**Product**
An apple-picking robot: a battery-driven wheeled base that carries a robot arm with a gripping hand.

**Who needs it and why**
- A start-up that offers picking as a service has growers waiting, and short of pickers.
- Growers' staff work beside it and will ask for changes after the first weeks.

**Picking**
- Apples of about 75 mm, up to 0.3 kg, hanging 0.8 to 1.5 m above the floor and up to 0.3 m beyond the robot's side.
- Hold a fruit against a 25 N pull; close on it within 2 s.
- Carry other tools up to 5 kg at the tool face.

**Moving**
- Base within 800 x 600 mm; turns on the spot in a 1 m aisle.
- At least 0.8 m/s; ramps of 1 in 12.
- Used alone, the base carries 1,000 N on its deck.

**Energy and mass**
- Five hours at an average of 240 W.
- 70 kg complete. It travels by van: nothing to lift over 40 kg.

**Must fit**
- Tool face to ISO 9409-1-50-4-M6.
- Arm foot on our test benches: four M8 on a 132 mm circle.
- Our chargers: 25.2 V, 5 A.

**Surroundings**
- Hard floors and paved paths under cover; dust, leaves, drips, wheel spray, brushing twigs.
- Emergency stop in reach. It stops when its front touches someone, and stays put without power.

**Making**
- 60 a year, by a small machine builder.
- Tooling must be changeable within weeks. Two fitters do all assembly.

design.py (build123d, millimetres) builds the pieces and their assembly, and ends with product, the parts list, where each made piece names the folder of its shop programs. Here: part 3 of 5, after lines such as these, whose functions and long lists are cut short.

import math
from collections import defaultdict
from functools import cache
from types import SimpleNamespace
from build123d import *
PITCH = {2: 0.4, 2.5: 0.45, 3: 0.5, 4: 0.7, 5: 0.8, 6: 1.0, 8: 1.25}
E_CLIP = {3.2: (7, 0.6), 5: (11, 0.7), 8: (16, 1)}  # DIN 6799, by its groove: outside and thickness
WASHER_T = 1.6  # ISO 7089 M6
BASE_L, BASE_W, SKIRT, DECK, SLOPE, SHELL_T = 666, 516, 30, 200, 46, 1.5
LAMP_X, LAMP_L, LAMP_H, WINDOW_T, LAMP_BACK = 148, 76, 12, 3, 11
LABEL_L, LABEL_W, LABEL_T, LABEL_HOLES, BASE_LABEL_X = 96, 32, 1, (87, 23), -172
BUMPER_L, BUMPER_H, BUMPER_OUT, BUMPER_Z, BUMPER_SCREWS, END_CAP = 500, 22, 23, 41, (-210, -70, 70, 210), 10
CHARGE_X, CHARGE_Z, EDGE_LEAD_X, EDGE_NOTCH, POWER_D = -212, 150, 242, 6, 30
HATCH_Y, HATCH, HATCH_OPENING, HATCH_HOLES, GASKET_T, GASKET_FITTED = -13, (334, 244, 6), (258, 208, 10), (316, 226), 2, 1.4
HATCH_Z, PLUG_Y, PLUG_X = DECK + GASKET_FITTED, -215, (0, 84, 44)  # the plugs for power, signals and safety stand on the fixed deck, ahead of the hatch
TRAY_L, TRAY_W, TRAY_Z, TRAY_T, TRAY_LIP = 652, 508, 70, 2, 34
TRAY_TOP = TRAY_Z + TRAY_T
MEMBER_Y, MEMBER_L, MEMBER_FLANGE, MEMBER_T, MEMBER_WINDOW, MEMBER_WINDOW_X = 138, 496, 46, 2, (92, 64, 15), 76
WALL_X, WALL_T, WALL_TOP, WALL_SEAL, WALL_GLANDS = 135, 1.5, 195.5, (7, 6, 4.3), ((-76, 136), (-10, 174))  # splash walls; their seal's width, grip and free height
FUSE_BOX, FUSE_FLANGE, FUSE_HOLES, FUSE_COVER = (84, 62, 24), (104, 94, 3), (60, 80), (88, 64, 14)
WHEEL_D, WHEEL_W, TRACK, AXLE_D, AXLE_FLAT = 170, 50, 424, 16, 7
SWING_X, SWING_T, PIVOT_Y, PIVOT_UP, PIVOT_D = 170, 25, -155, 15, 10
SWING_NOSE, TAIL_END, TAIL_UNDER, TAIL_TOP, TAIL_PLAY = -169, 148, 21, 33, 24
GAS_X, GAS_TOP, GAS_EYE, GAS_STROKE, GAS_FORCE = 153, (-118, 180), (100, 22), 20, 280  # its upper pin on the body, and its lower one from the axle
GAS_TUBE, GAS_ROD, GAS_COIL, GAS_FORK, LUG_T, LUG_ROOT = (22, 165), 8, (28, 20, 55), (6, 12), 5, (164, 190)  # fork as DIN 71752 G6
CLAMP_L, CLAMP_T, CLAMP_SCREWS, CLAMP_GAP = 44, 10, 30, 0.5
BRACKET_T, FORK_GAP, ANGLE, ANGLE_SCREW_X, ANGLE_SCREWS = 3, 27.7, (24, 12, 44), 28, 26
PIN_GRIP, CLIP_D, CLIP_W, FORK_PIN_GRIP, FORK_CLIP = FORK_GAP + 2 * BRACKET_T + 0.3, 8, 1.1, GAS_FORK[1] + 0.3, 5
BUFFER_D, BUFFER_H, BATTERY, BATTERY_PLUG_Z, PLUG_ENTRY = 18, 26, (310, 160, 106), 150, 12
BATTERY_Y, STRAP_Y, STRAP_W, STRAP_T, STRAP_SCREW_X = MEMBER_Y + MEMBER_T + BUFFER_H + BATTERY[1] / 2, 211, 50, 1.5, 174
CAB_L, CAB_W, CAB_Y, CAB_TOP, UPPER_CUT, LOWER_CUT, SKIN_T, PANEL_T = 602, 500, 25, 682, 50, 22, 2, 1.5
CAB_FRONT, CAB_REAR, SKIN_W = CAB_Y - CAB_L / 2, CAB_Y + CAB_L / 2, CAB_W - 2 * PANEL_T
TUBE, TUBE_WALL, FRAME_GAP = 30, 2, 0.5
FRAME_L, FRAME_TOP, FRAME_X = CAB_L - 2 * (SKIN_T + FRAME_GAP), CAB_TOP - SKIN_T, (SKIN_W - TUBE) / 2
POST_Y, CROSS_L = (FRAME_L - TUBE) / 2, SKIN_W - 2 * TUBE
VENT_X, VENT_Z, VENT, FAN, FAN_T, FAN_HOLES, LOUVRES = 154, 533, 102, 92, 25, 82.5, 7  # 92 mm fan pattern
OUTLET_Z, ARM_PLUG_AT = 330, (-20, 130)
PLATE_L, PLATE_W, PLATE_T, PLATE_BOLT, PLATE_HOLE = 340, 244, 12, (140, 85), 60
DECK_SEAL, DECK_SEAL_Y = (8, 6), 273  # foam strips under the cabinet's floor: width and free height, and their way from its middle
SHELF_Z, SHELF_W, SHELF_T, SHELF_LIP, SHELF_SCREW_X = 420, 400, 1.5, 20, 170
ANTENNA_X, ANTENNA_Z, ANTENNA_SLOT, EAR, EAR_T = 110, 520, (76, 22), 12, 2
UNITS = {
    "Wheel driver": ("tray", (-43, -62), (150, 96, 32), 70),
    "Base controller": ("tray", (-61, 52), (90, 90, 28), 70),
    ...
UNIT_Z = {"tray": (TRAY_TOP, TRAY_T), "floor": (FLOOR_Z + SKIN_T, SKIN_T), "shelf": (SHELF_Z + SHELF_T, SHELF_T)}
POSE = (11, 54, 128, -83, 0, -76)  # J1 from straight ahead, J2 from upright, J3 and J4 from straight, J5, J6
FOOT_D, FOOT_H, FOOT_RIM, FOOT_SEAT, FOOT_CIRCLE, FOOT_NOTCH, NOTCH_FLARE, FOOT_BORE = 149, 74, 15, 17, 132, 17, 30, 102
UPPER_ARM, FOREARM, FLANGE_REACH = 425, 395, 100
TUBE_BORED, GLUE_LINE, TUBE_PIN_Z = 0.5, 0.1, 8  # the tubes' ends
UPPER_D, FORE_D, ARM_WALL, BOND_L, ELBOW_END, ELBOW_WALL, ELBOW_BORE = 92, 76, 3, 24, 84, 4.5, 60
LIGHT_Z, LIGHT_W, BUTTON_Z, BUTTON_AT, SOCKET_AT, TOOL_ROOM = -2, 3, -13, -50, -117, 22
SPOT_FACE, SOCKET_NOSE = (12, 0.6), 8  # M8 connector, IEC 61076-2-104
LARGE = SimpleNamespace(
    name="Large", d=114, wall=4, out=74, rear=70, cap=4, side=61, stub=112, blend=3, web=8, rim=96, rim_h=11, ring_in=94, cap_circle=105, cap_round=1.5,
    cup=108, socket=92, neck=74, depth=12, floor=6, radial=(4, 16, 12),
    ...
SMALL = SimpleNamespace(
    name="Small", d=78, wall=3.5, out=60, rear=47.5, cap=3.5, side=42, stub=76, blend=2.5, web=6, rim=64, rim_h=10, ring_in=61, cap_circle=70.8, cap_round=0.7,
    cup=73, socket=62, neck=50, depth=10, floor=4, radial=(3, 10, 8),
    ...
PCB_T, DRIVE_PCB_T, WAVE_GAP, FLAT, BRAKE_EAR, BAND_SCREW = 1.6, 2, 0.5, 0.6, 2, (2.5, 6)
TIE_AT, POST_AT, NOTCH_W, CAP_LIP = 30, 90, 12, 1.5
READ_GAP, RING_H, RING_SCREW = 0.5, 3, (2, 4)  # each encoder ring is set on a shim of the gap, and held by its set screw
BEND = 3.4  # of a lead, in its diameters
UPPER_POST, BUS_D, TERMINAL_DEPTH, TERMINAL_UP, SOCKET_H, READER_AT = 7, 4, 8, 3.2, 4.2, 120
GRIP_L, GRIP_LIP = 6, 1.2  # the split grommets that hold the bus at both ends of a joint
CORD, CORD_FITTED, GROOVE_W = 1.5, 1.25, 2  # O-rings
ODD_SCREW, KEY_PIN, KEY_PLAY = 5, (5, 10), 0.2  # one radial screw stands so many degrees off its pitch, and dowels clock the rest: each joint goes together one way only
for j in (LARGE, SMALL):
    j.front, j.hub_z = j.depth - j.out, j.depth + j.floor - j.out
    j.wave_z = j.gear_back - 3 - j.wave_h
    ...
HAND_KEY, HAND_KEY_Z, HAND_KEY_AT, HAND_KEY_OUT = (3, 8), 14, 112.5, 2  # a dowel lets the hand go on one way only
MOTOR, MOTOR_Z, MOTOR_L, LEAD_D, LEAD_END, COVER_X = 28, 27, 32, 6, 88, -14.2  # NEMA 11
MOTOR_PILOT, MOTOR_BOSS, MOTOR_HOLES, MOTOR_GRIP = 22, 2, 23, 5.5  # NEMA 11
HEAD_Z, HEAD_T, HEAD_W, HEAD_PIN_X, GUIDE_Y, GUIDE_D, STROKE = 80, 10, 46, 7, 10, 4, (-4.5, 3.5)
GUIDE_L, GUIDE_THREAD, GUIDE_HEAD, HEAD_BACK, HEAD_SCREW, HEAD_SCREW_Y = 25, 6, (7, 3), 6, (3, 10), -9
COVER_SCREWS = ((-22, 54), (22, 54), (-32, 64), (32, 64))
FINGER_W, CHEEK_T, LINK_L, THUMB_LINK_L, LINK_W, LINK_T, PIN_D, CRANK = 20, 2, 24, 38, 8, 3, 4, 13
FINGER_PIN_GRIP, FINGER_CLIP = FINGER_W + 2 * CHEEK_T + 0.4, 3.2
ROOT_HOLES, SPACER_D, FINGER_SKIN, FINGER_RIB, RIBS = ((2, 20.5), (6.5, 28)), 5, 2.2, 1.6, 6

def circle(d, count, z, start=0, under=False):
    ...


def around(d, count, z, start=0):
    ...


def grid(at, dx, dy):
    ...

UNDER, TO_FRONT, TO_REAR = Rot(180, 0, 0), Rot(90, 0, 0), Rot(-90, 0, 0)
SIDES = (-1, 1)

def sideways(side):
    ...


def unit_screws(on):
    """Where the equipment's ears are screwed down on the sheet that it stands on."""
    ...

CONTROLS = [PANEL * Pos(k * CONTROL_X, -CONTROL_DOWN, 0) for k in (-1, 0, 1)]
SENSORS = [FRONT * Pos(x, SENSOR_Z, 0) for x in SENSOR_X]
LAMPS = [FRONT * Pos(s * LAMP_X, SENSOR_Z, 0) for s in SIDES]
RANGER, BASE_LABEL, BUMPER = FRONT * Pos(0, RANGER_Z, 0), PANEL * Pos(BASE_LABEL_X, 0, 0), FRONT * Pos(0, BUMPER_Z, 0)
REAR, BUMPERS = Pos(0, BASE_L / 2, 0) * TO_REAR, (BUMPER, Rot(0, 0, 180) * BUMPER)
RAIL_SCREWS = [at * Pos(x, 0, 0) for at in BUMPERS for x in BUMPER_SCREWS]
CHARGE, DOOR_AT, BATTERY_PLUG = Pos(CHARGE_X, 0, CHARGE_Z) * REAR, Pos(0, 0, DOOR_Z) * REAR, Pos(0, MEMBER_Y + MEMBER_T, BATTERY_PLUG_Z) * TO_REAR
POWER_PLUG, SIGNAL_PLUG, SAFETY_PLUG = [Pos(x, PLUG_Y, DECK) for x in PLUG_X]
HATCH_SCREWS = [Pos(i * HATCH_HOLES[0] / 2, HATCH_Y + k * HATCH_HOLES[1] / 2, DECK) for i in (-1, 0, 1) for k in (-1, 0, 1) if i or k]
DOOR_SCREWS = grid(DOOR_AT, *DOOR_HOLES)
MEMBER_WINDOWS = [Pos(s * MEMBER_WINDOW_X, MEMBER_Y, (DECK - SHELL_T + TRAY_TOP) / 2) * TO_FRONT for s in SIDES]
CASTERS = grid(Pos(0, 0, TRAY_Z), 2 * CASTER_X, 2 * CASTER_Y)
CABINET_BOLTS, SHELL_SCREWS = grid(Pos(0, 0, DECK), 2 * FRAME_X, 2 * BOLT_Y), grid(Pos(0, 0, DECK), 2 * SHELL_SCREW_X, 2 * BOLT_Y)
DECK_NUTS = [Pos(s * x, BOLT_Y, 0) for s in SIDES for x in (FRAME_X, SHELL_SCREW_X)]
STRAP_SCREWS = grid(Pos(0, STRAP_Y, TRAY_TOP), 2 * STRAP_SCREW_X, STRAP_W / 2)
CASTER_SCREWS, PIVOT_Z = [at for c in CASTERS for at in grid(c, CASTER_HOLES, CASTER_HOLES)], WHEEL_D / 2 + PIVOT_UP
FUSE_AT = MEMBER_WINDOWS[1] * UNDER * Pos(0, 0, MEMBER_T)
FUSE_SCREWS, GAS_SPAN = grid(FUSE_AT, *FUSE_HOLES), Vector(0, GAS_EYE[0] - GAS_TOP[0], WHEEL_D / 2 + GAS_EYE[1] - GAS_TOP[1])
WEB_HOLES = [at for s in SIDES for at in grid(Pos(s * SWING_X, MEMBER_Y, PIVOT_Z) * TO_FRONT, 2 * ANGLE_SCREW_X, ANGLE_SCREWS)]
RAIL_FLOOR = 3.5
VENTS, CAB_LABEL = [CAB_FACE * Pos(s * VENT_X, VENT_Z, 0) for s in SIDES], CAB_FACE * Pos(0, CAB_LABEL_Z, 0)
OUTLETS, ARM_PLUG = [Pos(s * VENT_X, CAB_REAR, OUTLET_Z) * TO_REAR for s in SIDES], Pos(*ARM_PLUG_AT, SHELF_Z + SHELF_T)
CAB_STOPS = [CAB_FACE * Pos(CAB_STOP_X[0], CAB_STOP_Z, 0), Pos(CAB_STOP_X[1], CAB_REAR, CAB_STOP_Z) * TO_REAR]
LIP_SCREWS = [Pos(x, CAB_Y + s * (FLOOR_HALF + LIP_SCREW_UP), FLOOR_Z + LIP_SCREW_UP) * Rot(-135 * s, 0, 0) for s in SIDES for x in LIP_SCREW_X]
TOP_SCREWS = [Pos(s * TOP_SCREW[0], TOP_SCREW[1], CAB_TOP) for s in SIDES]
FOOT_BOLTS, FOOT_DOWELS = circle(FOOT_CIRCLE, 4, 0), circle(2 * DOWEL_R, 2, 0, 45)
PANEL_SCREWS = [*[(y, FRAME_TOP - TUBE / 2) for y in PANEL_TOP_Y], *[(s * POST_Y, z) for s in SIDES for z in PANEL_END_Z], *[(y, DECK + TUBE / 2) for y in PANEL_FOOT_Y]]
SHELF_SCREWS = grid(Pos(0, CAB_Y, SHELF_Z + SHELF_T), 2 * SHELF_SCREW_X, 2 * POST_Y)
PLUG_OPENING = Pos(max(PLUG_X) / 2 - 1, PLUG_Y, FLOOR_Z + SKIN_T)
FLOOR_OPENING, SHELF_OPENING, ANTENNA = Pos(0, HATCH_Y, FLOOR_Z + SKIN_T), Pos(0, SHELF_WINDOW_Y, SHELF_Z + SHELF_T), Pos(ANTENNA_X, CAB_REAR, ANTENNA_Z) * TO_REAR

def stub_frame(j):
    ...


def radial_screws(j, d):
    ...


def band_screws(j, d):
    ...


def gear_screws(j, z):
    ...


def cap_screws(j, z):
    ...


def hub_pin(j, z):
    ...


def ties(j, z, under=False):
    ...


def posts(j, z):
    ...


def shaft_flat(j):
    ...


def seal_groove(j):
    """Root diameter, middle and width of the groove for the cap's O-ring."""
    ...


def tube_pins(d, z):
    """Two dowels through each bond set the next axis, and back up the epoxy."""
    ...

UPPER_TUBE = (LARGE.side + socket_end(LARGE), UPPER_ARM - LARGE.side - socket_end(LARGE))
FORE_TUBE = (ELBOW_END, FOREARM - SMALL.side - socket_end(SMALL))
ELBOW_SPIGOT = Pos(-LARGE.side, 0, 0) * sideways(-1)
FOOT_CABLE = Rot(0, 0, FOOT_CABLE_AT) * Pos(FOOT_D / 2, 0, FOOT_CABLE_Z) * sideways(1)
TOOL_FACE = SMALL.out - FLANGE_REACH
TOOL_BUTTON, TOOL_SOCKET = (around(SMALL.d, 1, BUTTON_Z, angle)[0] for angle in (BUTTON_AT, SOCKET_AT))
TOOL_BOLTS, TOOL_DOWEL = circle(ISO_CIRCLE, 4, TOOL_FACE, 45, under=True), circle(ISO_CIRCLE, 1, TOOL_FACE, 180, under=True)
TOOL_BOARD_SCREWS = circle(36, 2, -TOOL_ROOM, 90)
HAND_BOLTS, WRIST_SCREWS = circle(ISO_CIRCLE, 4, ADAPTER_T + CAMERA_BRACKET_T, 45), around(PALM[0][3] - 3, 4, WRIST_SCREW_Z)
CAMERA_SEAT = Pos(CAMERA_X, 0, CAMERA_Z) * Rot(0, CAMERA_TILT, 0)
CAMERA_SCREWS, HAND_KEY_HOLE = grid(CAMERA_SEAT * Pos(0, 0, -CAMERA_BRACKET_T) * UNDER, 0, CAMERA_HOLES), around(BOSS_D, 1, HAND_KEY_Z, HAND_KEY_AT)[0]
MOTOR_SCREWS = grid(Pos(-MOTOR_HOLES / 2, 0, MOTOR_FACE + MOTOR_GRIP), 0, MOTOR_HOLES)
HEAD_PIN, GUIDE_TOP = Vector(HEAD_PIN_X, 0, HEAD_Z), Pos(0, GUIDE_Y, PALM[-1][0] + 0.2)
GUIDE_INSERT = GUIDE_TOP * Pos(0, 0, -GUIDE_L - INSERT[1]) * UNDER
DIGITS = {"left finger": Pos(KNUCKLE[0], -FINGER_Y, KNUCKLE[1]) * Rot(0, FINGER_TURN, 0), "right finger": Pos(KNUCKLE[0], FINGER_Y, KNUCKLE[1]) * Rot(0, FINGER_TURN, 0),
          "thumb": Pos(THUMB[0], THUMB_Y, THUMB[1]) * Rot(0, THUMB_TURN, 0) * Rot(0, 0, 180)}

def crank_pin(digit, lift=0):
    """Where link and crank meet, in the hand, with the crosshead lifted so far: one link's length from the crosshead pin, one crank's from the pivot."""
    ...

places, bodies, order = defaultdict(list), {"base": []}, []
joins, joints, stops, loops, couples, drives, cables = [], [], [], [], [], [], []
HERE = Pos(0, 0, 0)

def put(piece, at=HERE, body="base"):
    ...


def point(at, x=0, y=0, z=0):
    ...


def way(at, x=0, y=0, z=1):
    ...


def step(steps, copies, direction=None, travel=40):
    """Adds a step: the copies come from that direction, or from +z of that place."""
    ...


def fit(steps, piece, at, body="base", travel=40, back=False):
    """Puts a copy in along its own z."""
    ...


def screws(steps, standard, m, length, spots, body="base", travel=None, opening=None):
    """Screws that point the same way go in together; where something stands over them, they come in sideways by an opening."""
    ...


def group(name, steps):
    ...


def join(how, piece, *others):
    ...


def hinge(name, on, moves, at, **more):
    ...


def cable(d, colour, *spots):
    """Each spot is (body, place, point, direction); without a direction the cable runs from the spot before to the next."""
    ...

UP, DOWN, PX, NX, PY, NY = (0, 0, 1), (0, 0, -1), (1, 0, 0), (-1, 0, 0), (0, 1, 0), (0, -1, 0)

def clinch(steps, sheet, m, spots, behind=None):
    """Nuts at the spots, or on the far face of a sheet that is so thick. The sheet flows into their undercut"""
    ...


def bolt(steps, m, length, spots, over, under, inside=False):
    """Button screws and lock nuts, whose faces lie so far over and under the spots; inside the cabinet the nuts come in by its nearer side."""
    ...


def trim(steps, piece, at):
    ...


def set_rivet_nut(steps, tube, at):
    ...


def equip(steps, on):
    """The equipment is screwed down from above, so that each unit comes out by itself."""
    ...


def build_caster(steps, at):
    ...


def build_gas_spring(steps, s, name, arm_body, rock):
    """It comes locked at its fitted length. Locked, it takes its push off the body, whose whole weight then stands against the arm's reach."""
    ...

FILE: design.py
def build_swing_arm(steps, s, name, rear_member):
    """A swing arm with its hub motor and its gas spring; its tail ends the travel in the rear member's window."""
    arm_body, wheel = f"{name} swing arm", f"{name} wheel"
    arm_at = Pos(s * SWING_X, 0, WHEEL_D / 2) * Plane.YZ.location
    hub_at = Pos(s * TRACK / 2, 0, WHEEL_D / 2) * Rot(0, 0, 90 - 90 * s) * Plane.YZ.location
    pivot, aside = arm_at * Pos(PIVOT_Y, PIVOT_UP, 0), []
    arm = step(aside, put("Swing arm", arm_at, arm_body))
    for face in (eye * turn for eye in (pivot, arm_at * Pos(*GAS_EYE, 0)) for turn in (HERE, UNDER)):
        join("press", arm, fit(aside, "Pivot bush", face * Pos(0, 0, SWING_T / 2), arm_body, 14))
    steps.append({"put": [group(f"{name} arm", aside)], "path": [[0, 0, 8], [0, -TAIL_END - TRAY_L / 2, 0]]})
    for k in SIDES:
        step(steps, put("Pivot angle", Pos(s * SWING_X + k * FORK_GAP / 2, PIVOT_Y, PIVOT_Z) * Rot(0, 90 - 90 * k, 0)), UP, 60)
    screws(steps, "ISO7380", 6, 10, grid(Pos(s * SWING_X, -MEMBER_Y - MEMBER_T - BRACKET_T, PIVOT_Z) * TO_FRONT, 2 * ANGLE_SCREW_X, ANGLE_SCREWS))
    pin_at = Pos(s * (SWING_X - FORK_GAP / 2 - BRACKET_T), PIVOT_Y, PIVOT_Z) * sideways(-s)
    fit(steps, "Pivot pin", pin_at, travel=42)
    step(steps, put("E clip 8", pin_at * Pos(0, 0, 0.05 - PIN_GRIP - CLIP_W) * Rot(0, 0, 90 + 90 * s)), UP, 20)
    rock = round(math.degrees(TAIL_PLAY / (MEMBER_Y + MEMBER_T - PIVOT_Y)) - 0.05, 1)
    hinge(f"{name} suspension", "base", arm_body, pivot, range=[-rock, rock])
    stops.extend({"joint": f"{name} suspension", "at": end * rock, "between": [arm, rear_member]} for end in SIDES)
    build_gas_spring(steps, s, name, arm_body, rock)
    stator, rotor, tyre = step(steps, [put("Hub motor stator", hub_at, arm_body), put("Hub motor rotor", hub_at, wheel), put("Tyre", hub_at, wheel)], DOWN, 150)
    clamp_at = arm_at * Pos(0, -AXLE_FLAT - CLAMP_T / 2, 0) * TO_FRONT
    join("clamp", stator, arm, fit(steps, "Axle clamp", clamp_at, arm_body, 50))
    screws(steps, "ISO4762", 6, 20, grid(clamp_at * Pos(0, 0, CLAMP_T / 2), CLAMP_SCREWS, 0), arm_body)
    hinge(wheel, arm_body, wheel, Pos(s * TRACK / 2, 0, WHEEL_D / 2) * sideways(1))
    drives.append({"joint": wheel, "by": [stator, rotor], "rated": 6, "peak": 18, "speed": 670, "brake": True})
    return [wheel, tyre]


def mount(steps, pieces, spots, nut="Panel nut", t=SHELL_T):
    for piece, at in zip(pieces, spots):
        fit(steps, piece, at, travel=48)
        fit(steps, nut, at * Pos(0, 0, -t) * UNDER, travel=45)


def wall_glands(s):
    """For the leads of hub motor and gas spring; the glands' caps stand in the bay."""
    return [Pos(s * (WALL_X - WALL_T / 2), *at) * sideways(-s) for at in WALL_GLANDS]


def build_base():
    steps = []
    tray = step(steps, put("Tray"))
    clinch(steps, tray, 6, [at * Pos(0, 0, TRAY_T) for at in CASTER_SCREWS])
    clinch(steps, tray, 4, unit_screws("tray") + STRAP_SCREWS, TRAY_T)
    buffers = grid(Pos(0, MEMBER_Y, PIVOT_Z + ANGLE_SCREWS / 2) * TO_FRONT, 2 * (SWING_X - ANGLE_SCREW_X), 0)
    members = []
    for name, turn, nuts in (("front", Rot(0, 0, 180), WEB_HOLES), ("rear", HERE, buffers)):
        aside = []
        members.append(member := step(aside, put("Cross member", turn)))
        if name == "front":
            join("weld", member, *[step(aside, put("Spring lug", Pos(s * GAS_X, 0, 0)), PY) for s in SIDES])  # fillets on both faces
        else:
            clinch(aside, member, 4, FUSE_SCREWS, MEMBER_T)
        clinch(aside, member, 6, [turn * Pos(0, 0, DECK - SHELL_T - MEMBER_T) * at * UNDER for at in DECK_NUTS] + [turn * at for at in nuts])
        step(steps, group(f"{name} member", aside), UP)
        join("weld", tray, member)  # stitch welds along the lower flange
    walls = [step(steps, put("Splash wall", Pos(s * WALL_X, 0, 0)), UP, 130) for s in SIDES]
    for wall in walls:
        join("weld", wall, tray, *members)  # stitch welds, and seam sealer between them
    for at in (MEMBER_WINDOWS[0], *[Rot(0, 0, 180) * at for at in MEMBER_WINDOWS]):
        trim(steps, "Member trim", at)
    for s, wall in zip(SIDES, walls):
        join("glue", wall, fit(steps, "Wall seal", Pos(s * WALL_X, 0, 0), travel=12))  # bedded in the same sealer
    casters = [build_caster(steps, at) for at in CASTERS]
    wheels = [build_swing_arm(steps, s, name, member) for s, name in zip(SIDES, ("right", "left"))]
    for at in buffers:
        fit(steps, "Rubber buffer", at * Pos(0, 0, -MEMBER_T) * UNDER, travel=14)
    mount(steps, ["Battery plug"], [BATTERY_PLUG], "Large panel nut", MEMBER_T)
    fit(steps, "Fuse block", FUSE_AT)
    screws(steps, "ISO7380", 4, 8, [at * Pos(0, 0, FUSE_FLANGE[2]) for at in FUSE_SCREWS])
    equip(steps, "tray")
    for at in wall_glands(-1) + wall_glands(1):
        fit(steps, "Cable gland", at, travel=12)
        fit(steps, "Gland nut", at * Pos(0, 0, -WALL_T) * UNDER, travel=10)
    step(steps, put("Battery strap"), UP, 130)
    screws(steps, "ISO7380", 4, 8, [Pos(0, 0, STRAP_T) * at for at in STRAP_SCREWS])

    aside = []
    shell = step(aside, put("Shell"))
    for s in SIDES:
        join("weld", shell, step(aside, put("Skirt side", Pos(s * (BASE_W - SHELL_T) / 2, 0, 0)), sideways(s)))  # corner seam, ground flush
    clinch(aside, shell, 4, RAIL_SCREWS + HATCH_SCREWS + DOOR_SCREWS, SHELL_T)
    mount(aside, ["Power plug"], [POWER_PLUG], "Large panel nut")
    mount(aside, ("Signal plug", "Safety plug", "Start button", "Selector switch", "Emergency stop button", "Charge socket"), (SIGNAL_PLUG, SAFETY_PLUG, *CONTROLS, CHARGE))
    for at in SENSORS:
        fit(aside, "Ultrasonic sensor", at, travel=25)
        fit(aside, "Sensor nut", at * Pos(0, 0, -SHELL_T) * UNDER, travel=22)
    join("glue", shell, fit(aside, "Range sensor", RANGER, travel=10, back=True))
    for at in LAMPS:
        window = fit(aside, "Lamp window", at, travel=10, back=True)
        join("glue", window, shell, fit(aside, "Status lamp", at, travel=10, back=True))
    fit(aside, "Name plate", BASE_LABEL)
    bolt(aside, 3, 8, grid(BASE_LABEL, *LABEL_HOLES), LABEL_T, SHELL_T)
    rails = [fit(aside, "Bumper rail", at) for at in BUMPERS]
    screws(aside, "ISO10642", 4, 8, [at * Pos(0, 0, RAIL_FLOOR) for at in RAIL_SCREWS])
    for rail, at in zip(rails, BUMPERS):
        join("press", rail, step(aside, put("Safety edge", at), PX, BUMPER_L + 5))
    step(steps, group("shell", aside), UP, 190)
    screws(steps, "ISO7380", 6, 10, SHELL_SCREWS)
    step(steps, put("Hatch gasket"), UP, 10)
    step(steps, put("Deck hatch"), UP, 10)
    step(steps, [put("Thumb screw", at * Pos(0, 0, GASKET_FITTED + SHELL_T)) for at in HATCH_SCREWS], UP, 10)
    return group("base", steps), wheels + casters

def build_cabinet():
    steps, sides, bearers = [], [], []
    for s in SIDES:
        at, aside = Pos(s * FRAME_X, CAB_Y, 0), []
        sill = step(aside, put("Frame sill", at * Pos(0, 0, DECK + TUBE / 2) * Plane.YZ.location))
        uprights, knees = [], []
        for end in SIDES:
            turn, inset = at * Rot(0, 0, 90 - 90 * end), UPPER_CUT / 2 + TUBE / 2 / math.sqrt(2)
            uprights.append(step(aside, put("Frame post", turn * Pos(0, POST_Y, 0) * sideways(-1)), UP))
            knees.append(step(aside, put("Frame knee", turn * Pos(0, FRAME_L / 2 - inset, FRAME_TOP - inset) * Rot(-45, 0, 0) * Plane.YZ.location), UP))
            join("weld", uprights[-1], sill, knees[-1])
        rail = step(aside, put("Frame top rail", at * Pos(0, 0, FRAME_TOP - TUBE / 2) * Rot(0, 0, 90 - 90 * s) * Plane.YZ.location), UP)
        join("weld", rail, *knees)
        sides.append((group("right frame" if s < 0 else "left frame", aside), sill, uprights, rail))
    step(steps, sides[0][0])
    for k, end in enumerate(SIDES):
        join("weld", step(steps, put("Plate bearer", Pos(0, end * PLATE_BOLT[1], FRAME_TOP - PLATE_T - TUBE / 2)), PX), *[side[3] for side in sides])
        bearers.append(step(steps, put("Shelf bearer", Pos(0, CAB_Y + end * POST_Y, SHELF_Z - TUBE / 2)), PX))
        join("weld", bearers[k], *[side[2][k] for side in sides])
    aside = []
    floor = step(aside, put("Cabinet floor"))
    clinch(aside, floor, 4, LIP_SCREWS + unit_screws("floor"), SKIN_T)
    step(steps, group("floor", aside), PX)
    join("weld", floor, *[side[1] for side in sides])
    step(steps, sides[1][0], PX)
    for s, (_, sill, uprights, rail) in zip(SIDES, sides):
        for y, z in PANEL_SCREWS:
            set_rivet_nut(steps, rail if z > FRAME_TOP - TUBE else sill if z < DECK + TUBE else uprights[y > 0], Pos(s * SKIN_W / 2, CAB_Y + y, z) * sideways(s))
    for at in SHELF_SCREWS:
        set_rivet_nut(steps, bearers[at.position.Y > CAB_Y], at * Pos(0, 0, -SHELF_T))
    plate = fit(steps, "Arm plate", Pos(0, 0, FRAME_TOP))
    screws(steps, "ISO4762", 8, 12, grid(Pos(0, 0, FRAME_TOP - PLATE_T - TUBE_WALL) * UNDER, 2 * PLATE_BOLT[0], 2 * PLATE_BOLT[1]), travel=60, opening=[(SKIN_W, 0, 0)])
    join("press", plate, fit(steps, "Plate grommet", Pos(0, 0, FRAME_TOP), travel=15))
    trim(steps, "Floor trim", FLOOR_OPENING)
    trim(steps, "Plug trim", PLUG_OPENING)
    equip(steps, "floor")
    aside = []
    clinch(aside, step(aside, put("Shelf")), 4, unit_screws("shelf"), SHELF_T)
    trim(aside, "Shelf trim", SHELF_OPENING)
    mount(aside, ["Arm plug"], [ARM_PLUG], t=SHELF_T)
    equip(aside, "shelf")
    steps.append({"put": [group("shelf", aside)], "path": [[0, 0, 46], [0, FRAME_L + 10, 0]]})
    screws(steps, "ISO7380", 4, 12, SHELF_SCREWS)
    skin = step(steps, put("Cabinet skin"), PX, SKIN_W + 10)
    screws(steps, "ISO7380", 4, 8, TOP_SCREWS + [at * Pos(0, 0, SKIN_T) for at in LIP_SCREWS])
    for at in VENTS:
        steps.append({"put": [put("Fan", at * Pos(0, 0, -SKIN_T))], "path": [[0, 50, 0], [math.copysign(220, at.position.X), 0, 0]]})
        fit(steps, "Vent", at)
        bolt(steps, 4, 35, grid(at, FAN_HOLES, FAN_HOLES), 2, SKIN_T + FAN_T, inside=True)
    for at in OUTLETS:
        fit(steps, "Vent", at)
        bolt(steps, 4, 12, grid(at, FAN_HOLES, FAN_HOLES), 2, SKIN_T, inside=True)
    steps.append({"put": [antenna := put("Antenna", ANTENNA)], "path": [[0, -50, 0], [220, 0, 0]]})
    join("glue", skin, antenna)
    fit(steps, "Name plate", CAB_LABEL)
    bolt(steps, 3, 8, grid(CAB_LABEL, *LABEL_HOLES), LABEL_T, SKIN_T, inside=True)
    for at in CAB_STOPS:
        fit(steps, "Emergency stop button", at, travel=48)
        nut = at * Pos(0, 0, -SKIN_T) * UNDER
        steps.append({"put": [put("Panel nut", nut)], "path": [[60 * v for v in way(nut)], [math.copysign(SKIN_W / 2, at.position.X), 0, 0]]})
    for at in FOOT_DOWELS:
        join("press", plate, fit(steps, "Dowel 6x20", Pos(0, 0, CAB_TOP - 11) * at, travel=15))
    return group("cabinet", steps)


SHOULDER_OFFSET, WRIST_OFFSET = LARGE.side + LARGE.out, SMALL.side + SMALL.out
FOOT = Pos(0, 0, CAB_TOP)
TURRET = FOOT * Pos(0, 0, FOOT_H + LARGE.out) * Rot(0, 0, POSE[0])
UPPER = TURRET * Rot(POSE[1], 0, 0) * Pos(-SHOULDER_OFFSET, 0, 0)
FORE = UPPER * Pos(SHOULDER_OFFSET, 0, UPPER_ARM) * Rot(POSE[2], 0, 0)
WRIST = FORE * Pos(0, 0, FOREARM) * Rot(POSE[3], 0, 0) * Pos(-WRIST_OFFSET, 0, 0)
KNOB = WRIST * Pos(0, 0, WRIST_OFFSET) * Rot(0, 0, POSE[4]) * TO_REAR
TOOL = KNOB * Rot(0, 0, POSE[5]) * Pos(0, 0, -SMALL.out)
HAND = TOOL * Pos(0, 0, TOOL_FACE) * UNDER
HOUSINGS = [TURRET * Rot(0, 0, 180), UPPER * sideways(-1), UPPER * Pos(0, 0, UPPER_ARM) * sideways(-1) * Rot(0, 0, 180), FORE * Pos(0, 0, FOREARM) * sideways(1), WRIST * UNDER, KNOB * Rot(0, 0, 90)]
STUBS = [at * stub_frame(LARGE if k < 3 else SMALL) for k, at in enumerate(HOUSINGS)]
# Each joint: name, size, its housing's link, its output's link, the spigot in its output flange, and its range about the housing's axis.
# The ranges are the arm's own. On the cabinet the controller keeps J2 within 100 forward and back, and the links clear of the body
AXES = [("J1", LARGE, "shoulder", "base", FOOT * Pos(0, 0, FOOT_H), (-175 - POSE[0], 175 - POSE[0])),
        ("J2", LARGE, "upper arm", "shoulder", STUBS[0], (POSE[1] - 175, POSE[1] + 175)),
        ("J3", LARGE, "upper arm", "forearm", FORE * ELBOW_SPIGOT, (POSE[2] - 160, POSE[2] + 160)),
        ("J4", SMALL, "forearm", "wrist 1", STUBS[4], (-175 - POSE[3], 175 - POSE[3])),
        ("J5", SMALL, "wrist 1", "wrist 2", STUBS[5], (POSE[4] - 175, POSE[4] + 175)),
        ("J6", SMALL, "wrist 2", "tool", TOOL, (-175 - POSE[5], 175 - POSE[5]))]
RATIO = 100


def socket_seal(steps, j, at, body):
    fit(steps, f"{j.name} socket seal", at * Pos(0, 0, j.depth - CORD / 2), body, 16, back=True)


def pin_tube(steps, tube, d, ends, at, body):
    for z in (ends[0] + TUBE_PIN_Z, ends[1] - TUBE_PIN_Z):
        for spot in tube_pins(d, z):
            join("press", tube, fit(steps, "Dowel 5x10", at * spot * Pos(0, 0, -KEY_PIN[1] - 0.1), body, 14))


def build_joint(k):
    """The drive is built and set as a cartridge, and comes out of its housing again once flange and drive board are unscrewed and the output seal is drawn."""
    name, j, link, output, flange_at, span = AXES[k]
    at, spin, n = HOUSINGS[k], f"{name} rotor", j.name
    turned_at, rear, front = flange_at * Pos(0, 0, j.out), at, at * UNDER

    def bearing(z):
        return [put(f"{n} bearing inner ring", at * Pos(0, 0, z), spin), put(f"{n} bearing outer ring", at * Pos(0, 0, z), link)]

    def encoder_ring(steps, kind, place, body, seat):
        """seat: the radius at which the set screw's tip bears."""
        step(steps, put(f"{n} {kind} encoder ring", place, body), rear, 10)
        fit(steps, "Set screw M2x4", place * Pos(seat + RING_SCREW[1], 0, RING_H / 2) * sideways(1), body, 12)

    aside = []
    shaft = step(aside, put(f"{n} rotor shaft", at, spin))
    rotor = step(aside, put(f"{n} motor rotor", at, spin), rear, 60)
    front_bearing, rear_bearing = step(aside, bearing(j.bearing_z), front, 30), step(aside, bearing(j.sleeve_end), rear, 30)
    join("glue", shaft, rotor)
    join("press", shaft, front_bearing[0], rear_bearing[0], step(aside, put(f"{n} tube bush", at, spin), rear, 10))
    rotor_group, aside = group(spin, aside), []

    sleeve = step(aside, put(f"{n} motor sleeve", at, link))
    stator = step(aside, put(f"{n} motor stator", at, link), rear, 45)
    join("glue", sleeve, stator)
    join("press", sleeve, step(aside, put(f"{n} shaft seal", at * Pos(0, 0, j.gear_back - 2), link), front, 10))
    join("press", sleeve, fit(aside, f"{n} lead bush", at * around(j.gear_body - 0.4, 1, j.lead_z, 180)[0], link, 10))
    step(aside, rotor_group, rear, 70)
    step(aside, put(f"{n} wave spring", at, link), rear, 30)  # drawn flat, at its fitted height
    join("glue", rear_bearing[1], step(aside, put(f"{n} rear flange", at, link), rear, 35))  # retaining compound sets the preload
    gear = [put(f"{n} output bearing outer ring", at, link), put(f"{n} output bearing inner ring", turned_at, output), put(f"{n} circular spline", at, link),
            put(f"{n} flexspline", turned_at, output), put(f"{n} wave generator", at, spin)]
    step(aside, gear, front, 25)
    join("glue", shaft, gear[4])
    screws(aside, "ISO4762", j.tie, j.tie_l, [at * spot for spot in ties(j, j.brake_z)], link)
    step(aside, [put(f"{n} brake", at, link), put(f"{n} brake disc", at, spin)], rear, 25)
    encoder_ring(aside, "motor", at * Pos(0, 0, j.shaft_end - RING_H), spin, shaft_flat(j))
    join("glue", gear[1], tube := step(aside, put(f"{n} output tube", turned_at, output), front, 120))
    step(aside, [put(f"{n} lower post", at * spot, link) for spot in posts(j, j.brake_z + BRAKE_EAR)], rear, 25)
    step(aside, put(f"{n} encoder board", at * Pos(0, 0, j.reader_z) * Rot(0, 0, READER_AT), link), rear, 10)
    encoder_ring(aside, "output", turned_at * Pos(0, 0, j.tube_end - RING_H), output, j.tube / 2)
    step(aside, [put(f"{n} upper post", at * spot, link) for spot in posts(j, j.reader_z + PCB_T)], rear, 10)
    drive_group, aside = group(f"{name} drive", aside), []

    flange = step(aside, put(f"{n} output flange", flange_at, output))
    join("press", flange, fit(aside, "Dowel 5x10", flange_at * hub_pin(j, j.depth)[0] * UNDER, output, 14))  # down to an anvil in the socket, so that no force goes through the reducer
    socket_seal(aside, j, flange_at, output)
    flange_group, aside = group(f"{name} output", aside), []

    housing = step(aside, put(f"{n} housing", at, link))
    step(aside, drive_group, front, 130)
    screws(aside, "ISO4762", *j.gear_screws[:2], [at * spot for spot in gear_screws(j, j.seat - j.gear_flange)], link)
    join("press", housing, step(aside, put(f"{n} output seal", at * Pos(0, 0, j.front), link), front, 12))
    step(aside, flange_group, front, 30)
    screws(aside, "ISO4762", *j.hub_screws[:2], [flange_at * spot for spot in circle(j.hub_circle, j.hub_screws[2], j.depth, under=True)], output)
    board = step(aside, put(f"{n} drive board", at * Pos(0, 0, j.board_z), link), rear, 25)
    screws(aside, "ISO7380", j.tie, 5, [at * spot for spot in posts(j, j.board_z + DRIVE_PCB_T)], link)
    join("press", board, fit(aside, f"{n} board grip", at * Pos(0, 0, j.board_z + DRIVE_PCB_T), link, 10))
    join("press", tube, fit(aside, f"{n} tube grip", turned_at * Pos(0, 0, j.front) * UNDER, output, 10))

    first = k < 2
    hinge(name, output if first else link, link if first else output, at, range=list(span))
    hinge(spin, link, spin, at)
    couples.append({"follows": spin, "drive": name, "ratio": RATIO if first else -RATIO, "between": [gear[4], gear[3]], "unit": True})
    drives.append({"joint": name, "by": [stator, rotor], "rated": j.rated, "peak": j.peak, "speed": 180, "brake": True})
    return group(name, aside)


def close_cap(steps, k):
    _, j, link, *_ = AXES[k]
    at, aside = HOUSINGS[k] * Pos(0, 0, j.rear), []
    step(aside, put(f"{j.name} cap", at, link))
    step(aside, put(f"{j.name} cap seal", at * Pos(0, 0, seal_groove(j)[1]), link), at * UNDER, 6)
    step(steps, group(f"cap {k + 1}", aside), at, 12)
    fit(steps, f"{j.name} cap ring", at, link, 12)
    screws(steps, "ISO10642", 2.5, 8, [at * spot for spot in cap_screws(j, j.cap)], link)


def close_socket(steps, j, at, body, cover=None):
    """The radial screws into a spigot, and the two half bands that hide them."""
    screws(steps, "ISO10642", *j.radial[:2], [at * spot * Pos(0, 0, -0.3) for spot in radial_screws(j, j.cup)], body, 40)
    for turn in (0, 180):
        step(steps, put(cover or f"{j.name} band", at * Rot(0, 0, turn), body), way(at * Rot(0, 0, turn), 1, 1, 0), 50)
    screws(steps, "ISO10642", *BAND_SCREW, [at * spot * Pos(0, 0, -0.1) for spot in band_screws(j, j.d)], body)


def build_arm():
    steps = []
    join("press", step(steps, put("Foot", FOOT)), fit(steps, "Foot grommet", FOOT * FOOT_CABLE, travel=26))
    step(steps, build_joint(0), AXES[0][4], 20)
    close_socket(steps, LARGE, AXES[0][4], "base")
    aside = []
    tube = step(aside, put("Upper arm tube", UPPER, "upper arm"))
    join("glue", tube, *[fit(aside, "Upper arm socket", STUBS[k], "upper arm", 30, back=True) for k in (1, 2)])
    pin_tube(aside, tube, UPPER_D, UPPER_TUBE, UPPER, "upper arm")
    for k in (1, 2):
        socket_seal(aside, LARGE, STUBS[k], "upper arm")
        step(aside, build_joint(k), STUBS[k] * UNDER, 20)
        close_socket(aside, LARGE, STUBS[k], "upper arm", "Collar")
    step(steps, group("upper arm", aside), STUBS[0], 20)
    close_socket(steps, LARGE, STUBS[0], "shoulder")
    aside = []
    elbow = step(aside, put("Elbow", FORE, "forearm"))
    tube = fit(aside, "Forearm tube", FORE, "forearm", 30)
    join("glue", tube, elbow, fit(aside, "Forearm socket", STUBS[3], "forearm", 30, back=True))
    pin_tube(aside, tube, FORE_D, FORE_TUBE, FORE, "forearm")
    socket_seal(aside, SMALL, STUBS[3], "forearm")
    step(steps, group("forearm", aside), AXES[2][4] * UNDER, 20)
    close_socket(steps, LARGE, AXES[2][4], "forearm")
    wrist = []
    step(wrist, build_joint(3))
    for k in (4, 5):
        step(wrist, build_joint(k), STUBS[k] * UNDER, 18)
        close_socket(wrist, SMALL, STUBS[k], AXES[k][2])
    aside = []
    flange = step(aside, put("Tool flange", TOOL, "tool"))
    join("glue", flange, fit(aside, "Tool button", TOOL * TOOL_BUTTON, "tool", 18))  # potted, which seals it
    fit(aside, "Tool socket", TOOL * TOOL_SOCKET * Pos(0, 0, -SPOT_FACE[1]), "tool", 18)
    join("press", flange, fit(aside, "Dowel 6x10", TOOL * TOOL_DOWEL[0] * Pos(0, 0, -6), "tool", 10))
    aside.append({"put": [light := put("Light ring", TOOL, "tool")], "in_place": "wound"})
    join("glue", flange, light)
    fit(aside, "Tool board", TOOL * Pos(0, 0, -TOOL_ROOM), "tool")
    screws(aside, "ISO7380", 2.5, 5, [TOOL * at * Pos(0, 0, PCB_T) for at in TOOL_BOARD_SCREWS], "tool")
    step(wrist, group("tool flange", aside), TOOL * UNDER, 18)
    close_socket(wrist, SMALL, TOOL, "tool")
    step(steps, group("wrist", wrist), STUBS[3] * UNDER, 18)
    close_socket(steps, SMALL, STUBS[3], "forearm")
    for k in range(6):
        close_cap(steps, k)
    return group("arm", steps)


def swing(lever):
    """The whole degrees through which a lever turns about y over the crosshead's stroke."""
    turns = [lever(0).get_signed_angle(lever(STROKE[0] + (STROKE[1] - STROKE[0]) * k / 8), Vector(PY)) for k in range(9)]
    return [math.floor(min(turns)), math.ceil(max(turns))]


def build_digit(steps, digit, link_y):
    """A finger between its two cheeks, with the link on its crank pin."""
    flat, aside, link = HAND * DIGITS[digit] * TO_FRONT, [], f"{digit} link"
    cheek, half, pin = "Thumb cheek" if digit == "thumb" else "Finger cheek", FINGER_W / 2, crank_pin(digit)
    step(aside, put("Finger", flat, digit))
    fit(aside, "Finger spine", flat, digit, 25)
    step(aside, [put("Finger spacer", flat * Pos(x, y, 0), digit) for x, y in ROOT_HOLES], flat, 25)
    for s in SIDES:
        step(aside, put(cheek, flat * Pos(0, 0, s * (half + CHEEK_T / 2)), digit), flat * Rot(90 - 90 * s, 0, 0), 10)
        screws(aside, "ISO7380", 3, 8, [flat * Pos(x, y, s * (half + CHEEK_T)) * Rot(90 - 90 * s, 0, 0) for x, y in ROOT_HOLES], digit)
    start = Vector(HEAD_PIN.X, link_y, HEAD_PIN.Z)
    link_at, outward, come = HAND * Plane(start, x_dir=pin - start, z_dir=NY).location, NY if link_y < 0 else PY, Vector(PX if digit == "thumb" else UP)
    step(steps, put("Thumb link" if digit == "thumb" else "Link", link_at, link), way(HAND, *come) if digit == "thumb" else way(link_at, 1, 0, 0), 45)
    step(steps, group(digit, aside), way(HAND, *come), 45)
    pivot = DIGITS[digit].position
    for middle in (pin, pivot):
        head = HAND * Plane(middle, x_dir=-come, z_dir=outward).location * Pos(0, 0, half + CHEEK_T)
        fit(steps, "Finger pin", head, digit, 40)
        step(steps, put("E clip 3.2", head * Pos(0, 0, -FINGER_PIN_GRIP - E_CLIP[FINGER_CLIP][1]), digit), way(HAND, *come), 25)
    hinge(digit, "tool", digit, HAND * Pos(pivot) * TO_REAR, range=swing(lambda lift: crank_pin(digit, lift) - pivot))
    hinge(link, "crosshead", link, HAND * Pos(start) * TO_REAR, range=swing(lambda lift: crank_pin(digit, lift) - start - Vector(0, 0, lift)))
    loops.append({"between": [link, digit], "at": point(HAND * Pos(pin)), "axis": way(HAND * TO_REAR)})


def build_hand():
    steps, aside = [], []
    motor, screw = step(aside, [put("Hand motor", HAND * Pos(0, 0, MOTOR_Z), "tool"), put("Lead screw", HAND * Pos(0, 0, MOTOR_Z), "lead screw")])
    head = fit(aside, "Crosshead", HAND * Pos(0, 0, HEAD_Z), "crosshead", 16)
    palm, back = step(steps, put("Palm", HAND, "tool")), way(HAND, *NX)
    out = [40 * v for v in back]
    join("press", palm, fit(steps, "Insert M3x4", HAND * GUIDE_INSERT, "tool", 60))  # set hot, through the wrist's bore
    steps.append({"put": [group("hand drive", aside)], "path": [[(MOTOR_BOSS + 0.3) * v for v in way(HAND, *DOWN)], out]})
    screws(steps, "ISO4762", 2.5, 8, [HAND * at for at in MOTOR_SCREWS], "tool", 8.5, [out])
    fit(steps, "Guide rod", HAND * GUIDE_TOP, "tool", 34)
    join("glue", palm, step(steps, put("Hand driver", HAND * Pos(-3, 22, MOTOR_Z + 13), "tool"), back))
    for digit, at in DIGITS.items():
        build_digit(steps, digit, at.position.Y)
    fit(steps, "Dowel 4x55", HAND * Pos(HEAD_PIN) * TO_REAR * Pos(0, 0, -27.5), "crosshead", 72)
    fit(steps, "Set screw M3x10", HAND * Pos(HEAD_PIN_X - PIN_D / 2 - HEAD_SCREW[1], HEAD_SCREW_Y, HEAD_Z) * sideways(-1), "crosshead", 25)
    step(steps, put("Palm cover", HAND, "tool"), back, 15)
    step(steps, [put("Tapping screw", HAND * Pos(COVER_X - 2, y, z) * sideways(-1), "tool") for y, z in COVER_SCREWS], back, 15)
    lead = PITCH[LEAD_D] / 360
    hinge("grip", "tool", "lead screw", HAND, range=[-STROKE[1] / lead, -STROKE[0] / lead])
    joints.append({"name": "crosshead", "type": "slide", "on": "tool", "moves": "crosshead", "at": point(HAND, z=HEAD_Z), "axis": way(HAND), "range": list(STROKE)})
    stops.extend({"joint": "crosshead", "at": end, "between": [head, palm]} for end in STROKE)
    couples.append({"follows": "crosshead", "drive": "grip", "ratio": -lead, "between": [head, screw]})
    # 290 N at the nut: 25 N from the thumb and 13 N from each finger, which hold a pull of 30 N; the thread keeps the grip without current
    drives.append({"joint": "grip", "by": [motor, screw], "rated": 0.2, "peak": 0.25, "speed": 2160})
    return group("hand", steps)


STRAPS = [("Upper arm strap", UPPER * Pos(0, 0, 101) * Rot(0, 0, -14), "upper arm", "Upper arm tube-1"), ("Upper arm strap", UPPER * Pos(0, 0, 324) * Rot(0, 0, -14), "upper arm", "Upper arm tube-1"),
          ("Forearm strap", FORE * Pos(0, 0, 94) * Rot(0, 0, 10), "forearm", "Forearm tube-1"), ("Forearm strap", FORE * Pos(0, 0, 330) * Rot(0, 0, 80), "forearm", "Forearm tube-1"),
          ("Wrist strap", TOOL * Pos(0, 0, 7.5) * Rot(0, 0, -84), "tool", "Tool flange-1")]


def build_robot():
    """Base, cabinet and arm are modules; four screws hold each on the one below."""
    (base, wheels), cabinet, arm, hand = build_base(), build_cabinet(), build_arm(), build_hand()
    step(order, base)
    for k in SIDES:
        join("glue", "Shell-1", step(order, put("Deck seal", Pos(0, CAB_Y + k * DECK_SEAL_Y, DECK)), UP, 10))
    step(order, cabinet, UP)
    order.append({"put": [put("Washer M6", at * Pos(0, 0, TUBE_WALL)) for at in CABINET_BOLTS], "path": [[0, 0, 110], [SKIN_W + 30, 0, 0]]})
    screws(order, "ISO4762", 6, 12, [at * Pos(0, 0, TUBE_WALL + WASHER_T) for at in CABINET_BOLTS], travel=110, opening=[(SKIN_W + 30, 0, 0)])
    step(order, arm, UP, 20)
    for at in FOOT_BOLTS:
        screws(order, "ISO4762", 8, 30, [FOOT * Pos(0, 0, FOOT_SEAT) * at], travel=34, opening=[at.position / 2, (math.copysign(SKIN_W, at.position.X + 1), 0, 0)])
    aside = []
    join("press", step(aside, put("Hand adapter", HAND, "tool")), fit(aside, "Dowel 3x8", HAND * HAND_KEY_HOLE * Pos(0, 0, HAND_KEY_OUT - HAND_KEY[1]), "tool", 10))
    step(order, group("adapter", aside), HAND, 12)
    aside = []
    step(aside, put("Camera bracket", HAND, "tool"))
    fit(aside, "Depth camera", HAND * CAMERA_SEAT, "tool")
    screws(aside, "ISO7380", 3, 6, [HAND * at for at in CAMERA_SCREWS], "tool")
    step(order, group("camera", aside), HAND, 30)
    screws(order, "ISO7380", 6, 16, [HAND * at for at in HAND_BOLTS], "tool")
    step(order, hand, HAND, 20)
    screws(order, "ISO7380", 4, 12, [HAND * at for at in WRIST_SCREWS], "tool")
    for piece, at, body, on in STRAPS:
        order.append({"put": [strap := put(piece, at, body)], "in_place": "wound"})
        join("tie", on, strap)  # closed by its own hooks and loops
    for s in SIDES:
        step(order, put("Side panel", Pos(s * (CAB_W - PANEL_T) / 2, CAB_Y, 0)), sideways(s))
        screws(order, "ISO7380", 4, 12, [Pos(s * CAB_W / 2, CAB_Y + y, z) * sideways(s) for y, z in PANEL_SCREWS])
    step(order, put("Battery", Pos(0, BATTERY_Y, TRAY_TOP)), PY, BATTERY[1] + 20)
    aside = []
    join("glue", step(aside, put("Battery door", DOOR_AT)), fit(aside, "Battery pad", DOOR_AT * Pos(0, 10, 0) * UNDER))
    step(order, group("door", aside), PY, 20)
    screws(order, "ISO7380", 4, 8, [at * Pos(0, 0, SHELL_T) for at in DOOR_SCREWS])
    return wheels


#   22.2 V from the battery through its plug to the fuse block, whose bar takes all returns; drawing the battery isolates the robot and uncovers the fuses; nothing is over 55 V
#   60 A fuse, 10 mm2 pairs: two contactors in series, and behind them the wheel driver (2 x 15 A, 30 A peak; each hub motor with its encoder and parking brake
#   on one cable, and each gas spring's coil, 0.2 A, beside that brake) and, through the power plug, the 48 V converter (35 A); both charge their capacitors by a soft start.
#   Wheels and arm take turns: the arm works only while brakes and gas springs are without current, and so locked
#   7.5 A fuse: charge socket
#   7.5 A fuse: base controller, which the selector switches on, with ultrasonic and range sensors and lamps; through the signal plug it feeds
#   the safety relay and the 19 V converter, and talks to the computer (CAN)
#   48 V, 15 A: arm controller and braking resistor; then, through a 15 A fuse and the arm plug, one bus from drive board to drive board and to the tool board:
#   a power pair in PTFE, on keyed plugs of 15 A (J1 to J3) and 8 A (the wrist, which draws 4 A), and a CAN pair and two SAFE cores on keyed four-pole plugs.
#   The controller keeps the arm within 720 W and the tool under 1 m/s
#   each drive board: its motor (three phases, 17 A peak on J1 to J3, 3 A on J4 to J6), its brake (chopped to 24 V) and its encoder board (3.3 V)
#   19 V, 5 A: router, fans and vision computer, which feeds the camera (USB, 5 V) through the sleeved cable
#   24 V, 1.5 A from the tool board: light ring, button, and through the tool socket the hand driver with its motor and encoder
#   stop button (two channels), both safety edges and start button go straight through the safety plug to the safety relay;
#   the cabinet's two stop buttons are in series with the first. At once the relay opens the SAFE core, which alone
#   feeds the arm's brakes and gate drivers, and tells the wheel driver to brake into the battery; 0.5 s later it takes away the wheels' torque and drops both
#   contactors, whose mirror contacts must close before a new start. The computer stays on
# In each joint one split grommet grips the bus in the output tube's mouth and another in the drive board, so that its loose cores twist only between the two.
# Every socket lies on top of the board, under the cap, and no plug fits a socket of another circuit.
def terminal(name, side, k=0, top=False):
    """Terminal k of a unit's front (-1) or rear (1) row, counted from the middle; a lead enters it level, or at the top."""
    where, (x, y), size, _ = UNITS[name]
    return x + 9 * k, y + side * (size[1] / 2 + 4), UNIT_Z[where][0] + size[2] / 2 + top * min(10, size[2] / 2 - 5)


def laid(d, corners, body="base", at=HERE):
    """The spots of a lead that runs straight from corner to corner, with a bend at each."""
    points = [Vector(*c) for c in corners]
    ways = [(b - a).normalized() for a, b in zip(points, points[1:])]
    spots = [(points[0], ways[0])]
    for p, a, b in zip(points[1:], ways, ways[1:]):
        back = BEND * d * math.tan(math.radians(a.get_angle(b)) / 2)
        spots += [(p - a * back, a), (p + b * back, b)]
    spots.append((points[-1], ways[-1]))
    return [(body, at, tuple(p), tuple(w)) for k, (p, w) in enumerate(spots) if k == 0 or (p - spots[k - 1][0]).length > 1]


def level(z, start, *between):
    """Corners that go up or down from the start to that height, along it, and up or down to the last of the others."""
    return [start, *[(*c[:2], z) for c in (start, *between)], between[-1]]


def wire(d, colour, *corners, **frame):
    cable(d, colour, *laid(d, corners, **frame))


def pair(d, across, *corners, **frame):
    """A supply lead and its return, side by side in that direction."""
    for colour, s in zip(("black", "red"), SIDES):
        shift = Vector(across) * s * (d + 0.5) / 2
        points = [Vector(*c) + shift for c in corners]
        for end, inner in ((0, 1), (-1, -2)):
            points[end] -= shift.project_to_line(points[inner] - points[end])
        wire(d, colour, *points, **frame)


def via(x, y, z, direction):
    return "base", HERE, (x, y, z), direction


def under(plug, x=0, y=0):
    """A lead's end on the back of a panel device."""
    return point(plug, x, y, -42)


def lay_wheel_leads(s, name):
    """Each lead makes a slack bow in the wheel's well, and is gripped and sealed in the splash wall."""
    arm, (low, high) = f"{name} swing arm", wall_glands(s)
    (_, y, z), axle, lane = low.position, SWING_X - SWING_T / 2 - 2, WALL_X + 4.5
    end = terminal("Wheel driver", 1, 4 * s, True)
    cable(5, "black", (arm, HERE, (s * axle, 0, WHEEL_D / 2), (-s, 0, 0)), (arm, HERE, (s * lane, lane - axle - 0.5, WHEEL_D / 2 + 2), (0, -1, 0.2)), via(s * (lane + 6), -38, 108, (0.5 * s, -0.5, 1)),
          via(s * (lane + 22), y + 20, z - 4, (0, -1, 0.5)), *laid(5, [point(low, z=-8), (end[0], y, z), (*end[:2], z), end]))
    tube, end = Plane((s * GAS_X, *GAS_TOP), x_dir=PX, z_dir=GAS_SPAN).location, terminal("Wheel driver", 1, 1 + s, True)
    cable(3, "black", (f"{name} spring tube", tube, (0, 1.5 - GAS_COIL[0] / 2, GAS_COIL[2]), (0, -0.15, 1)), via(s * (GAS_X + 3), high.position.Y - 14, high.position.Z - 4, PY),
          *laid(3, [point(high, z=-8), (*end[:2], high.position.Z), end]))

def lay_base_cables():
    def fuse(x, y):
        return point(FUSE_AT, x, y, -FUSE_BOX[2] - 4)
    main, out, charge, control = fuse(0, -15), fuse(22, 15), fuse(0, 15), fuse(-22, 15)
    first, second = terminal("First contactor", 1, 1), terminal("Second contactor", -1, 1)
    pair(7, UP, under(BATTERY_PLUG), (0, 68, BATTERY_PLUG_Z), (main[0], 68, main[2]), main)
    pair(7, PX, out, (out[0], 98, out[2]), (first[0], 61, first[2]), first)
    pair(7, PX, terminal("First contactor", -1, 1), terminal("Second contactor", 1, 1))
    pair(7, PX, second, (second[0], -103, second[2]), (50, -150, 118), (50, PLUG_Y + 40, 122), (PLUG_X[0], PLUG_Y, 126), under(POWER_PLUG))
    pair(6, (1, 0, 1), *level(134, terminal("Second contactor", -1, -1, True), terminal("Wheel driver", -1, 4, True)))
    wire(4, "red", under(CHARGE), (CHARGE_X, 153, 156), (-MEMBER_WINDOW_X, 153, 156), (-MEMBER_WINDOW_X, 76, 126), (charge[0], 76, charge[2]), charge)
    end = terminal("Base controller", 1, 2, True)
    wire(3, "red", control, (control[0], 94, control[2]), (*end[:2], control[2]), end)
    wire(3, "grey", terminal("Base controller", -1, 0), terminal("Wheel driver", 1, -2))
    start = terminal("Base controller", -1, 2, True)
    wire(5, "grey", start, (*start[:2], 152), (PLUG_X[1], -110, 152), (PLUG_X[1], -180, 136), (PLUG_X[1], PLUG_Y, 136), under(SIGNAL_PLUG))
    for k, name in enumerate(("First contactor", "Second contactor")):  # coil and mirror contact
        wire(3, "grey", *level(144, terminal(name, 1, -1, True), (46 + 4 * k, -MEMBER_Y), under(SAFETY_PLUG, 4 * k, 5)))
    wire(3, "grey", *level(144, terminal("Wheel driver", -1, 0, True), (-48, -160), under(SAFETY_PLUG, -4, 5)))  # brake call and torque off
    for s, name in zip(SIDES, ("right", "left")):
        lay_wheel_leads(s, name)
    # The shell's leads are drawn through the front member while it is lowered, and connected from the hatch
    start, selector, stop = CONTROLS
    for x, at in ((-4, start), (0, stop)):
        end = under(SAFETY_PLUG, x, -4)
        wire(2, "black", under(at), point(at, z=-56), (*end[:2], 136), end)
    lane = TRAY_L / 2 + 2.6
    wire(2, "black", point(BUMPER, EDGE_LEAD_X, 0, RAIL_FLOOR + 0.1), *level(100, (EDGE_LEAD_X, -lane, BUMPER_Z), under(SAFETY_PLUG, 4, -4)))
    # The rear edge's lead goes round the battery and through both members
    wire(2, "black", point(BUMPERS[1], EDGE_LEAD_X, 0, RAIL_FLOOR + 0.1), (-EDGE_LEAD_X, lane, BUMPER_Z), (-EDGE_LEAD_X, lane, 162), (-EDGE_LEAD_X, 153, 162),
         (-100, 153, 162), (-100, -80, 162), (-56, -165, 150), (PLUG_X[2] - 8, PLUG_Y, 150), under(SAFETY_PLUG, -8))
    for k, (at, depth) in enumerate([(selector, 42), (RANGER, 17), *[(at, 20) for at in SENSORS], *[(at, LAMP_BACK) for at in LAMPS]]):
        gate, z, end = 2.5 * k - 100, 110 + 2.5 * (k % 3), terminal("Base controller", -1, -2, True)
        wire(2, "grey", point(at, z=-depth), point(at, z=-depth - 7), (gate, -200, z), (gate, -20, z), (end[0] + k - 3.5, end[1], z), (end[0] + k - 3.5, *end[1:]))


def lay_cabinet_cables():
    """No lead lies across the hatch: they go round it, or rise beside it and run under the shelf."""
    def rise(d, colour, start, z, name, side, k, shift=0):
        x, y, height = terminal(name, side, k)
        wire(d, colour, *level(z, start, (x + shift, y + 50 * side, height)), (x + shift, y, height))
    end, feed = terminal("Step up converter", -1, 2, True), terminal("Computer converter", 1, 1, True)
    pair(7, (1, 0, 1), *level(282, point(POWER_PLUG, z=PLUG_ENTRY), (end[0], -195), end))
    pair(5, (1, 0, 1), *level(282, terminal("Step up converter", 1, -4, True), (-192, -120), (-192, 118), terminal("Arm controller", -1, -7, True)))
    wire(3, "red", *level(262, point(SIGNAL_PLUG, 3, 0, -6), terminal("Computer converter", 1, -1, True)))
    wire(4, "red", *level(262, terminal("Arm controller", -1, 7, True), terminal("Braking resistor", -1, 0, True)))
    start = terminal("Arm controller", -1, 3, True)
    wire(5, "orange", start, (*start[:2], 280), (*ARM_PLUG_AT, 340), under(ARM_PLUG))
    rise(6, "grey", point(SAFETY_PLUG, z=-6), 388, "Safety relay", -1, 0, 3)
    rise(3, "grey", terminal("Arm controller", -1, -5, True), 398, "Safety relay", -1, 0, -4)
    rise(4, "blue", point(SIGNAL_PLUG, -3, 0, -6), 396, "Vision computer", 1, -5)
    rise(4, "blue", terminal("Arm controller", -1, -1, True), 404, "Vision computer", 1, -3)
    rise(3, "red", feed, 404, "Vision computer", 1, 5)
    rise(2, "red", (feed[0] + 3, *feed[1:]), 408, "Router", -1, 2)
    start, end = terminal("Vision computer", 1, 3), terminal("Router", -1, 0)
    wire(4, "blue", start, (start[0], -20, start[2]), (end[0], 90, end[2]), end)
    start = terminal("Router", 1, 0)
    wire(3, "black", start, (start[0], 250, start[2]), (ANTENNA_X, 290, ANTENNA_Z), point(ANTENNA, z=-SKIN_T - 4))
    for s, vent in zip(SIDES, VENTS):
        end = point(vent, -s * 40, -28, -SKIN_T - FAN_T)
        wire(2, "black", *level(411 + s, (feed[0] - 4 + s, *feed[1:]), (end[0], 10, end[2])), end)
    front, rear = CAB_STOPS
    end = terminal("Safety relay", -1, 0, True)
    wire(2, "black", under(front), point(front, z=-56), (end[0], -180, 600), (*end[:2], 600), end)
    end = terminal("Safety relay", 1, 0, True)
    wire(2, "black", under(rear), point(rear, z=-56), (*end[:2], 560), end)


def bus_lane(j):
    return (j.gear_body + BUS_D) / 2 + 1.5


def tube_spots(k):
    """The bus through a joint's hollow shaft, from one grommet to the other."""
    _, j, link, output, *_ = AXES[k]
    return [(output, HOUSINGS[k], (0, 0, j.front - 2), UP), (link, HOUSINGS[k], (0, 0, j.board_z + DRIVE_PCB_T + GRIP_LIP), UP)]


def stub_spots(k):
    """The bus from under the board's notch, down beside the motor and out through the side stub."""
    _, j, link, *_ = AXES[k]
    at, bend, lane = HOUSINGS[k], 3.2 * BUS_D, bus_lane(j)
    return [(link, at, (lane, 0, j.board_z - 14), DOWN), (link, at, (lane, 0, bend), DOWN), (link, at, (lane + bend, 0, 0), PX)]


def lay_joint_leads(k):
    """Every lead comes up through the board's middle or one of its notches, and has a bow of slack above it; heights are counted from the board's top."""
    _, j, link, *_ = AXES[k]
    at, board, notch, top = HOUSINGS[k], j.board_z + DRIVE_PCB_T, j.board_d / 2 - j.notch + 1.5, 9.5
    frame, turn = dict(body=link, at=at * Pos(0, 0, board)), j.mouth + j.plug + 6
    middle, edge = (0, 0, GRIP_LIP), (bus_lane(j), 0, j.board_z - 14 - board)
    x, y = j.sockets["centre"]
    pair(1.6, (-0.7, 0.7, 0), middle, (0, 0, 7.5), (x - turn, 0, 7.5), (x - turn, y, TERMINAL_UP), (x - j.mouth, y, TERMINAL_UP), **frame)
    x, y = j.sockets["edge"]
    pair(1.6, (0.5, 0.8, 0), edge, (notch, -2, 8.5), (x - 11, y - 11, 8.5), (x - 11, y - turn - 3, 7), (x, y - turn - 3, TERMINAL_UP), (x, y - j.mouth, TERMINAL_UP), **frame)
    centre_socket, edge_socket = j.sockets["signals"]
    wire(1, "green", *level(top, (1.2, 0, GRIP_LIP), (*centre_socket, SOCKET_H)), **frame)
    wire(1, "green", (edge[0], 1.2, edge[2]), (notch, 3, top), (*edge_socket, top), (*edge_socket, SOCKET_H), **frame)
    bend, lane, start, (x, y), entry = 3.2 * j.lead, (j.gear_body + j.lead) / 2 + 1.5, j.gear_body / 2 - 2, j.sockets["motor"], board + TERMINAL_UP
    over = [(link, at, (-lane, -2, entry - 8), UP), (link, at, (7 - lane, -15, entry + 3), (0.6, -1, 0)), (link, at, (x + 1, y, entry), PX)] if j is LARGE else [
        (link, at, (-lane, 2, entry - 5), UP), (link, at, (7 - lane, 2, entry + 2), PX), (link, at, (-8, -6, entry + 1), (1, -1, 0)), (link, at, (x, y + TERMINAL_DEPTH / 2, entry), NY)]
    cable(j.lead, "blue", (link, at, (3 - j.stator / 2, 0, j.lead_z), NX), (link, at, (-start, 0, j.lead_z), NX), (link, at, (-start - bend, 0, j.lead_z + bend), UP), *over)
    z, side = j.brake_z + j.brake_h - 6 - board, NOTCH_W / 2 - 1.6
    wire(1.2, "yellow", (0.2 - j.brake_d / 2, -side, z), (-lane, -side, z), (-notch, -side, top), (*j.sockets["brake"], top), (*j.sockets["brake"], SOCKET_H), **frame)
    head = point(Rot(0, 0, READER_AT), j.shaft / 2 + 9.5, 4, 0.7 - UPPER_POST - DRIVE_PCB_T)
    wire(1, "white", head, (-notch - 1, side, head[2]), (-notch, side, top), (*j.sockets["encoder"], top), (*j.sockets["encoder"], SOCKET_H), **frame)


def reverse(spots):
    return [(*s[:3], *[tuple(-v for v in w) for w in s[3:]]) for s in spots[::-1]]
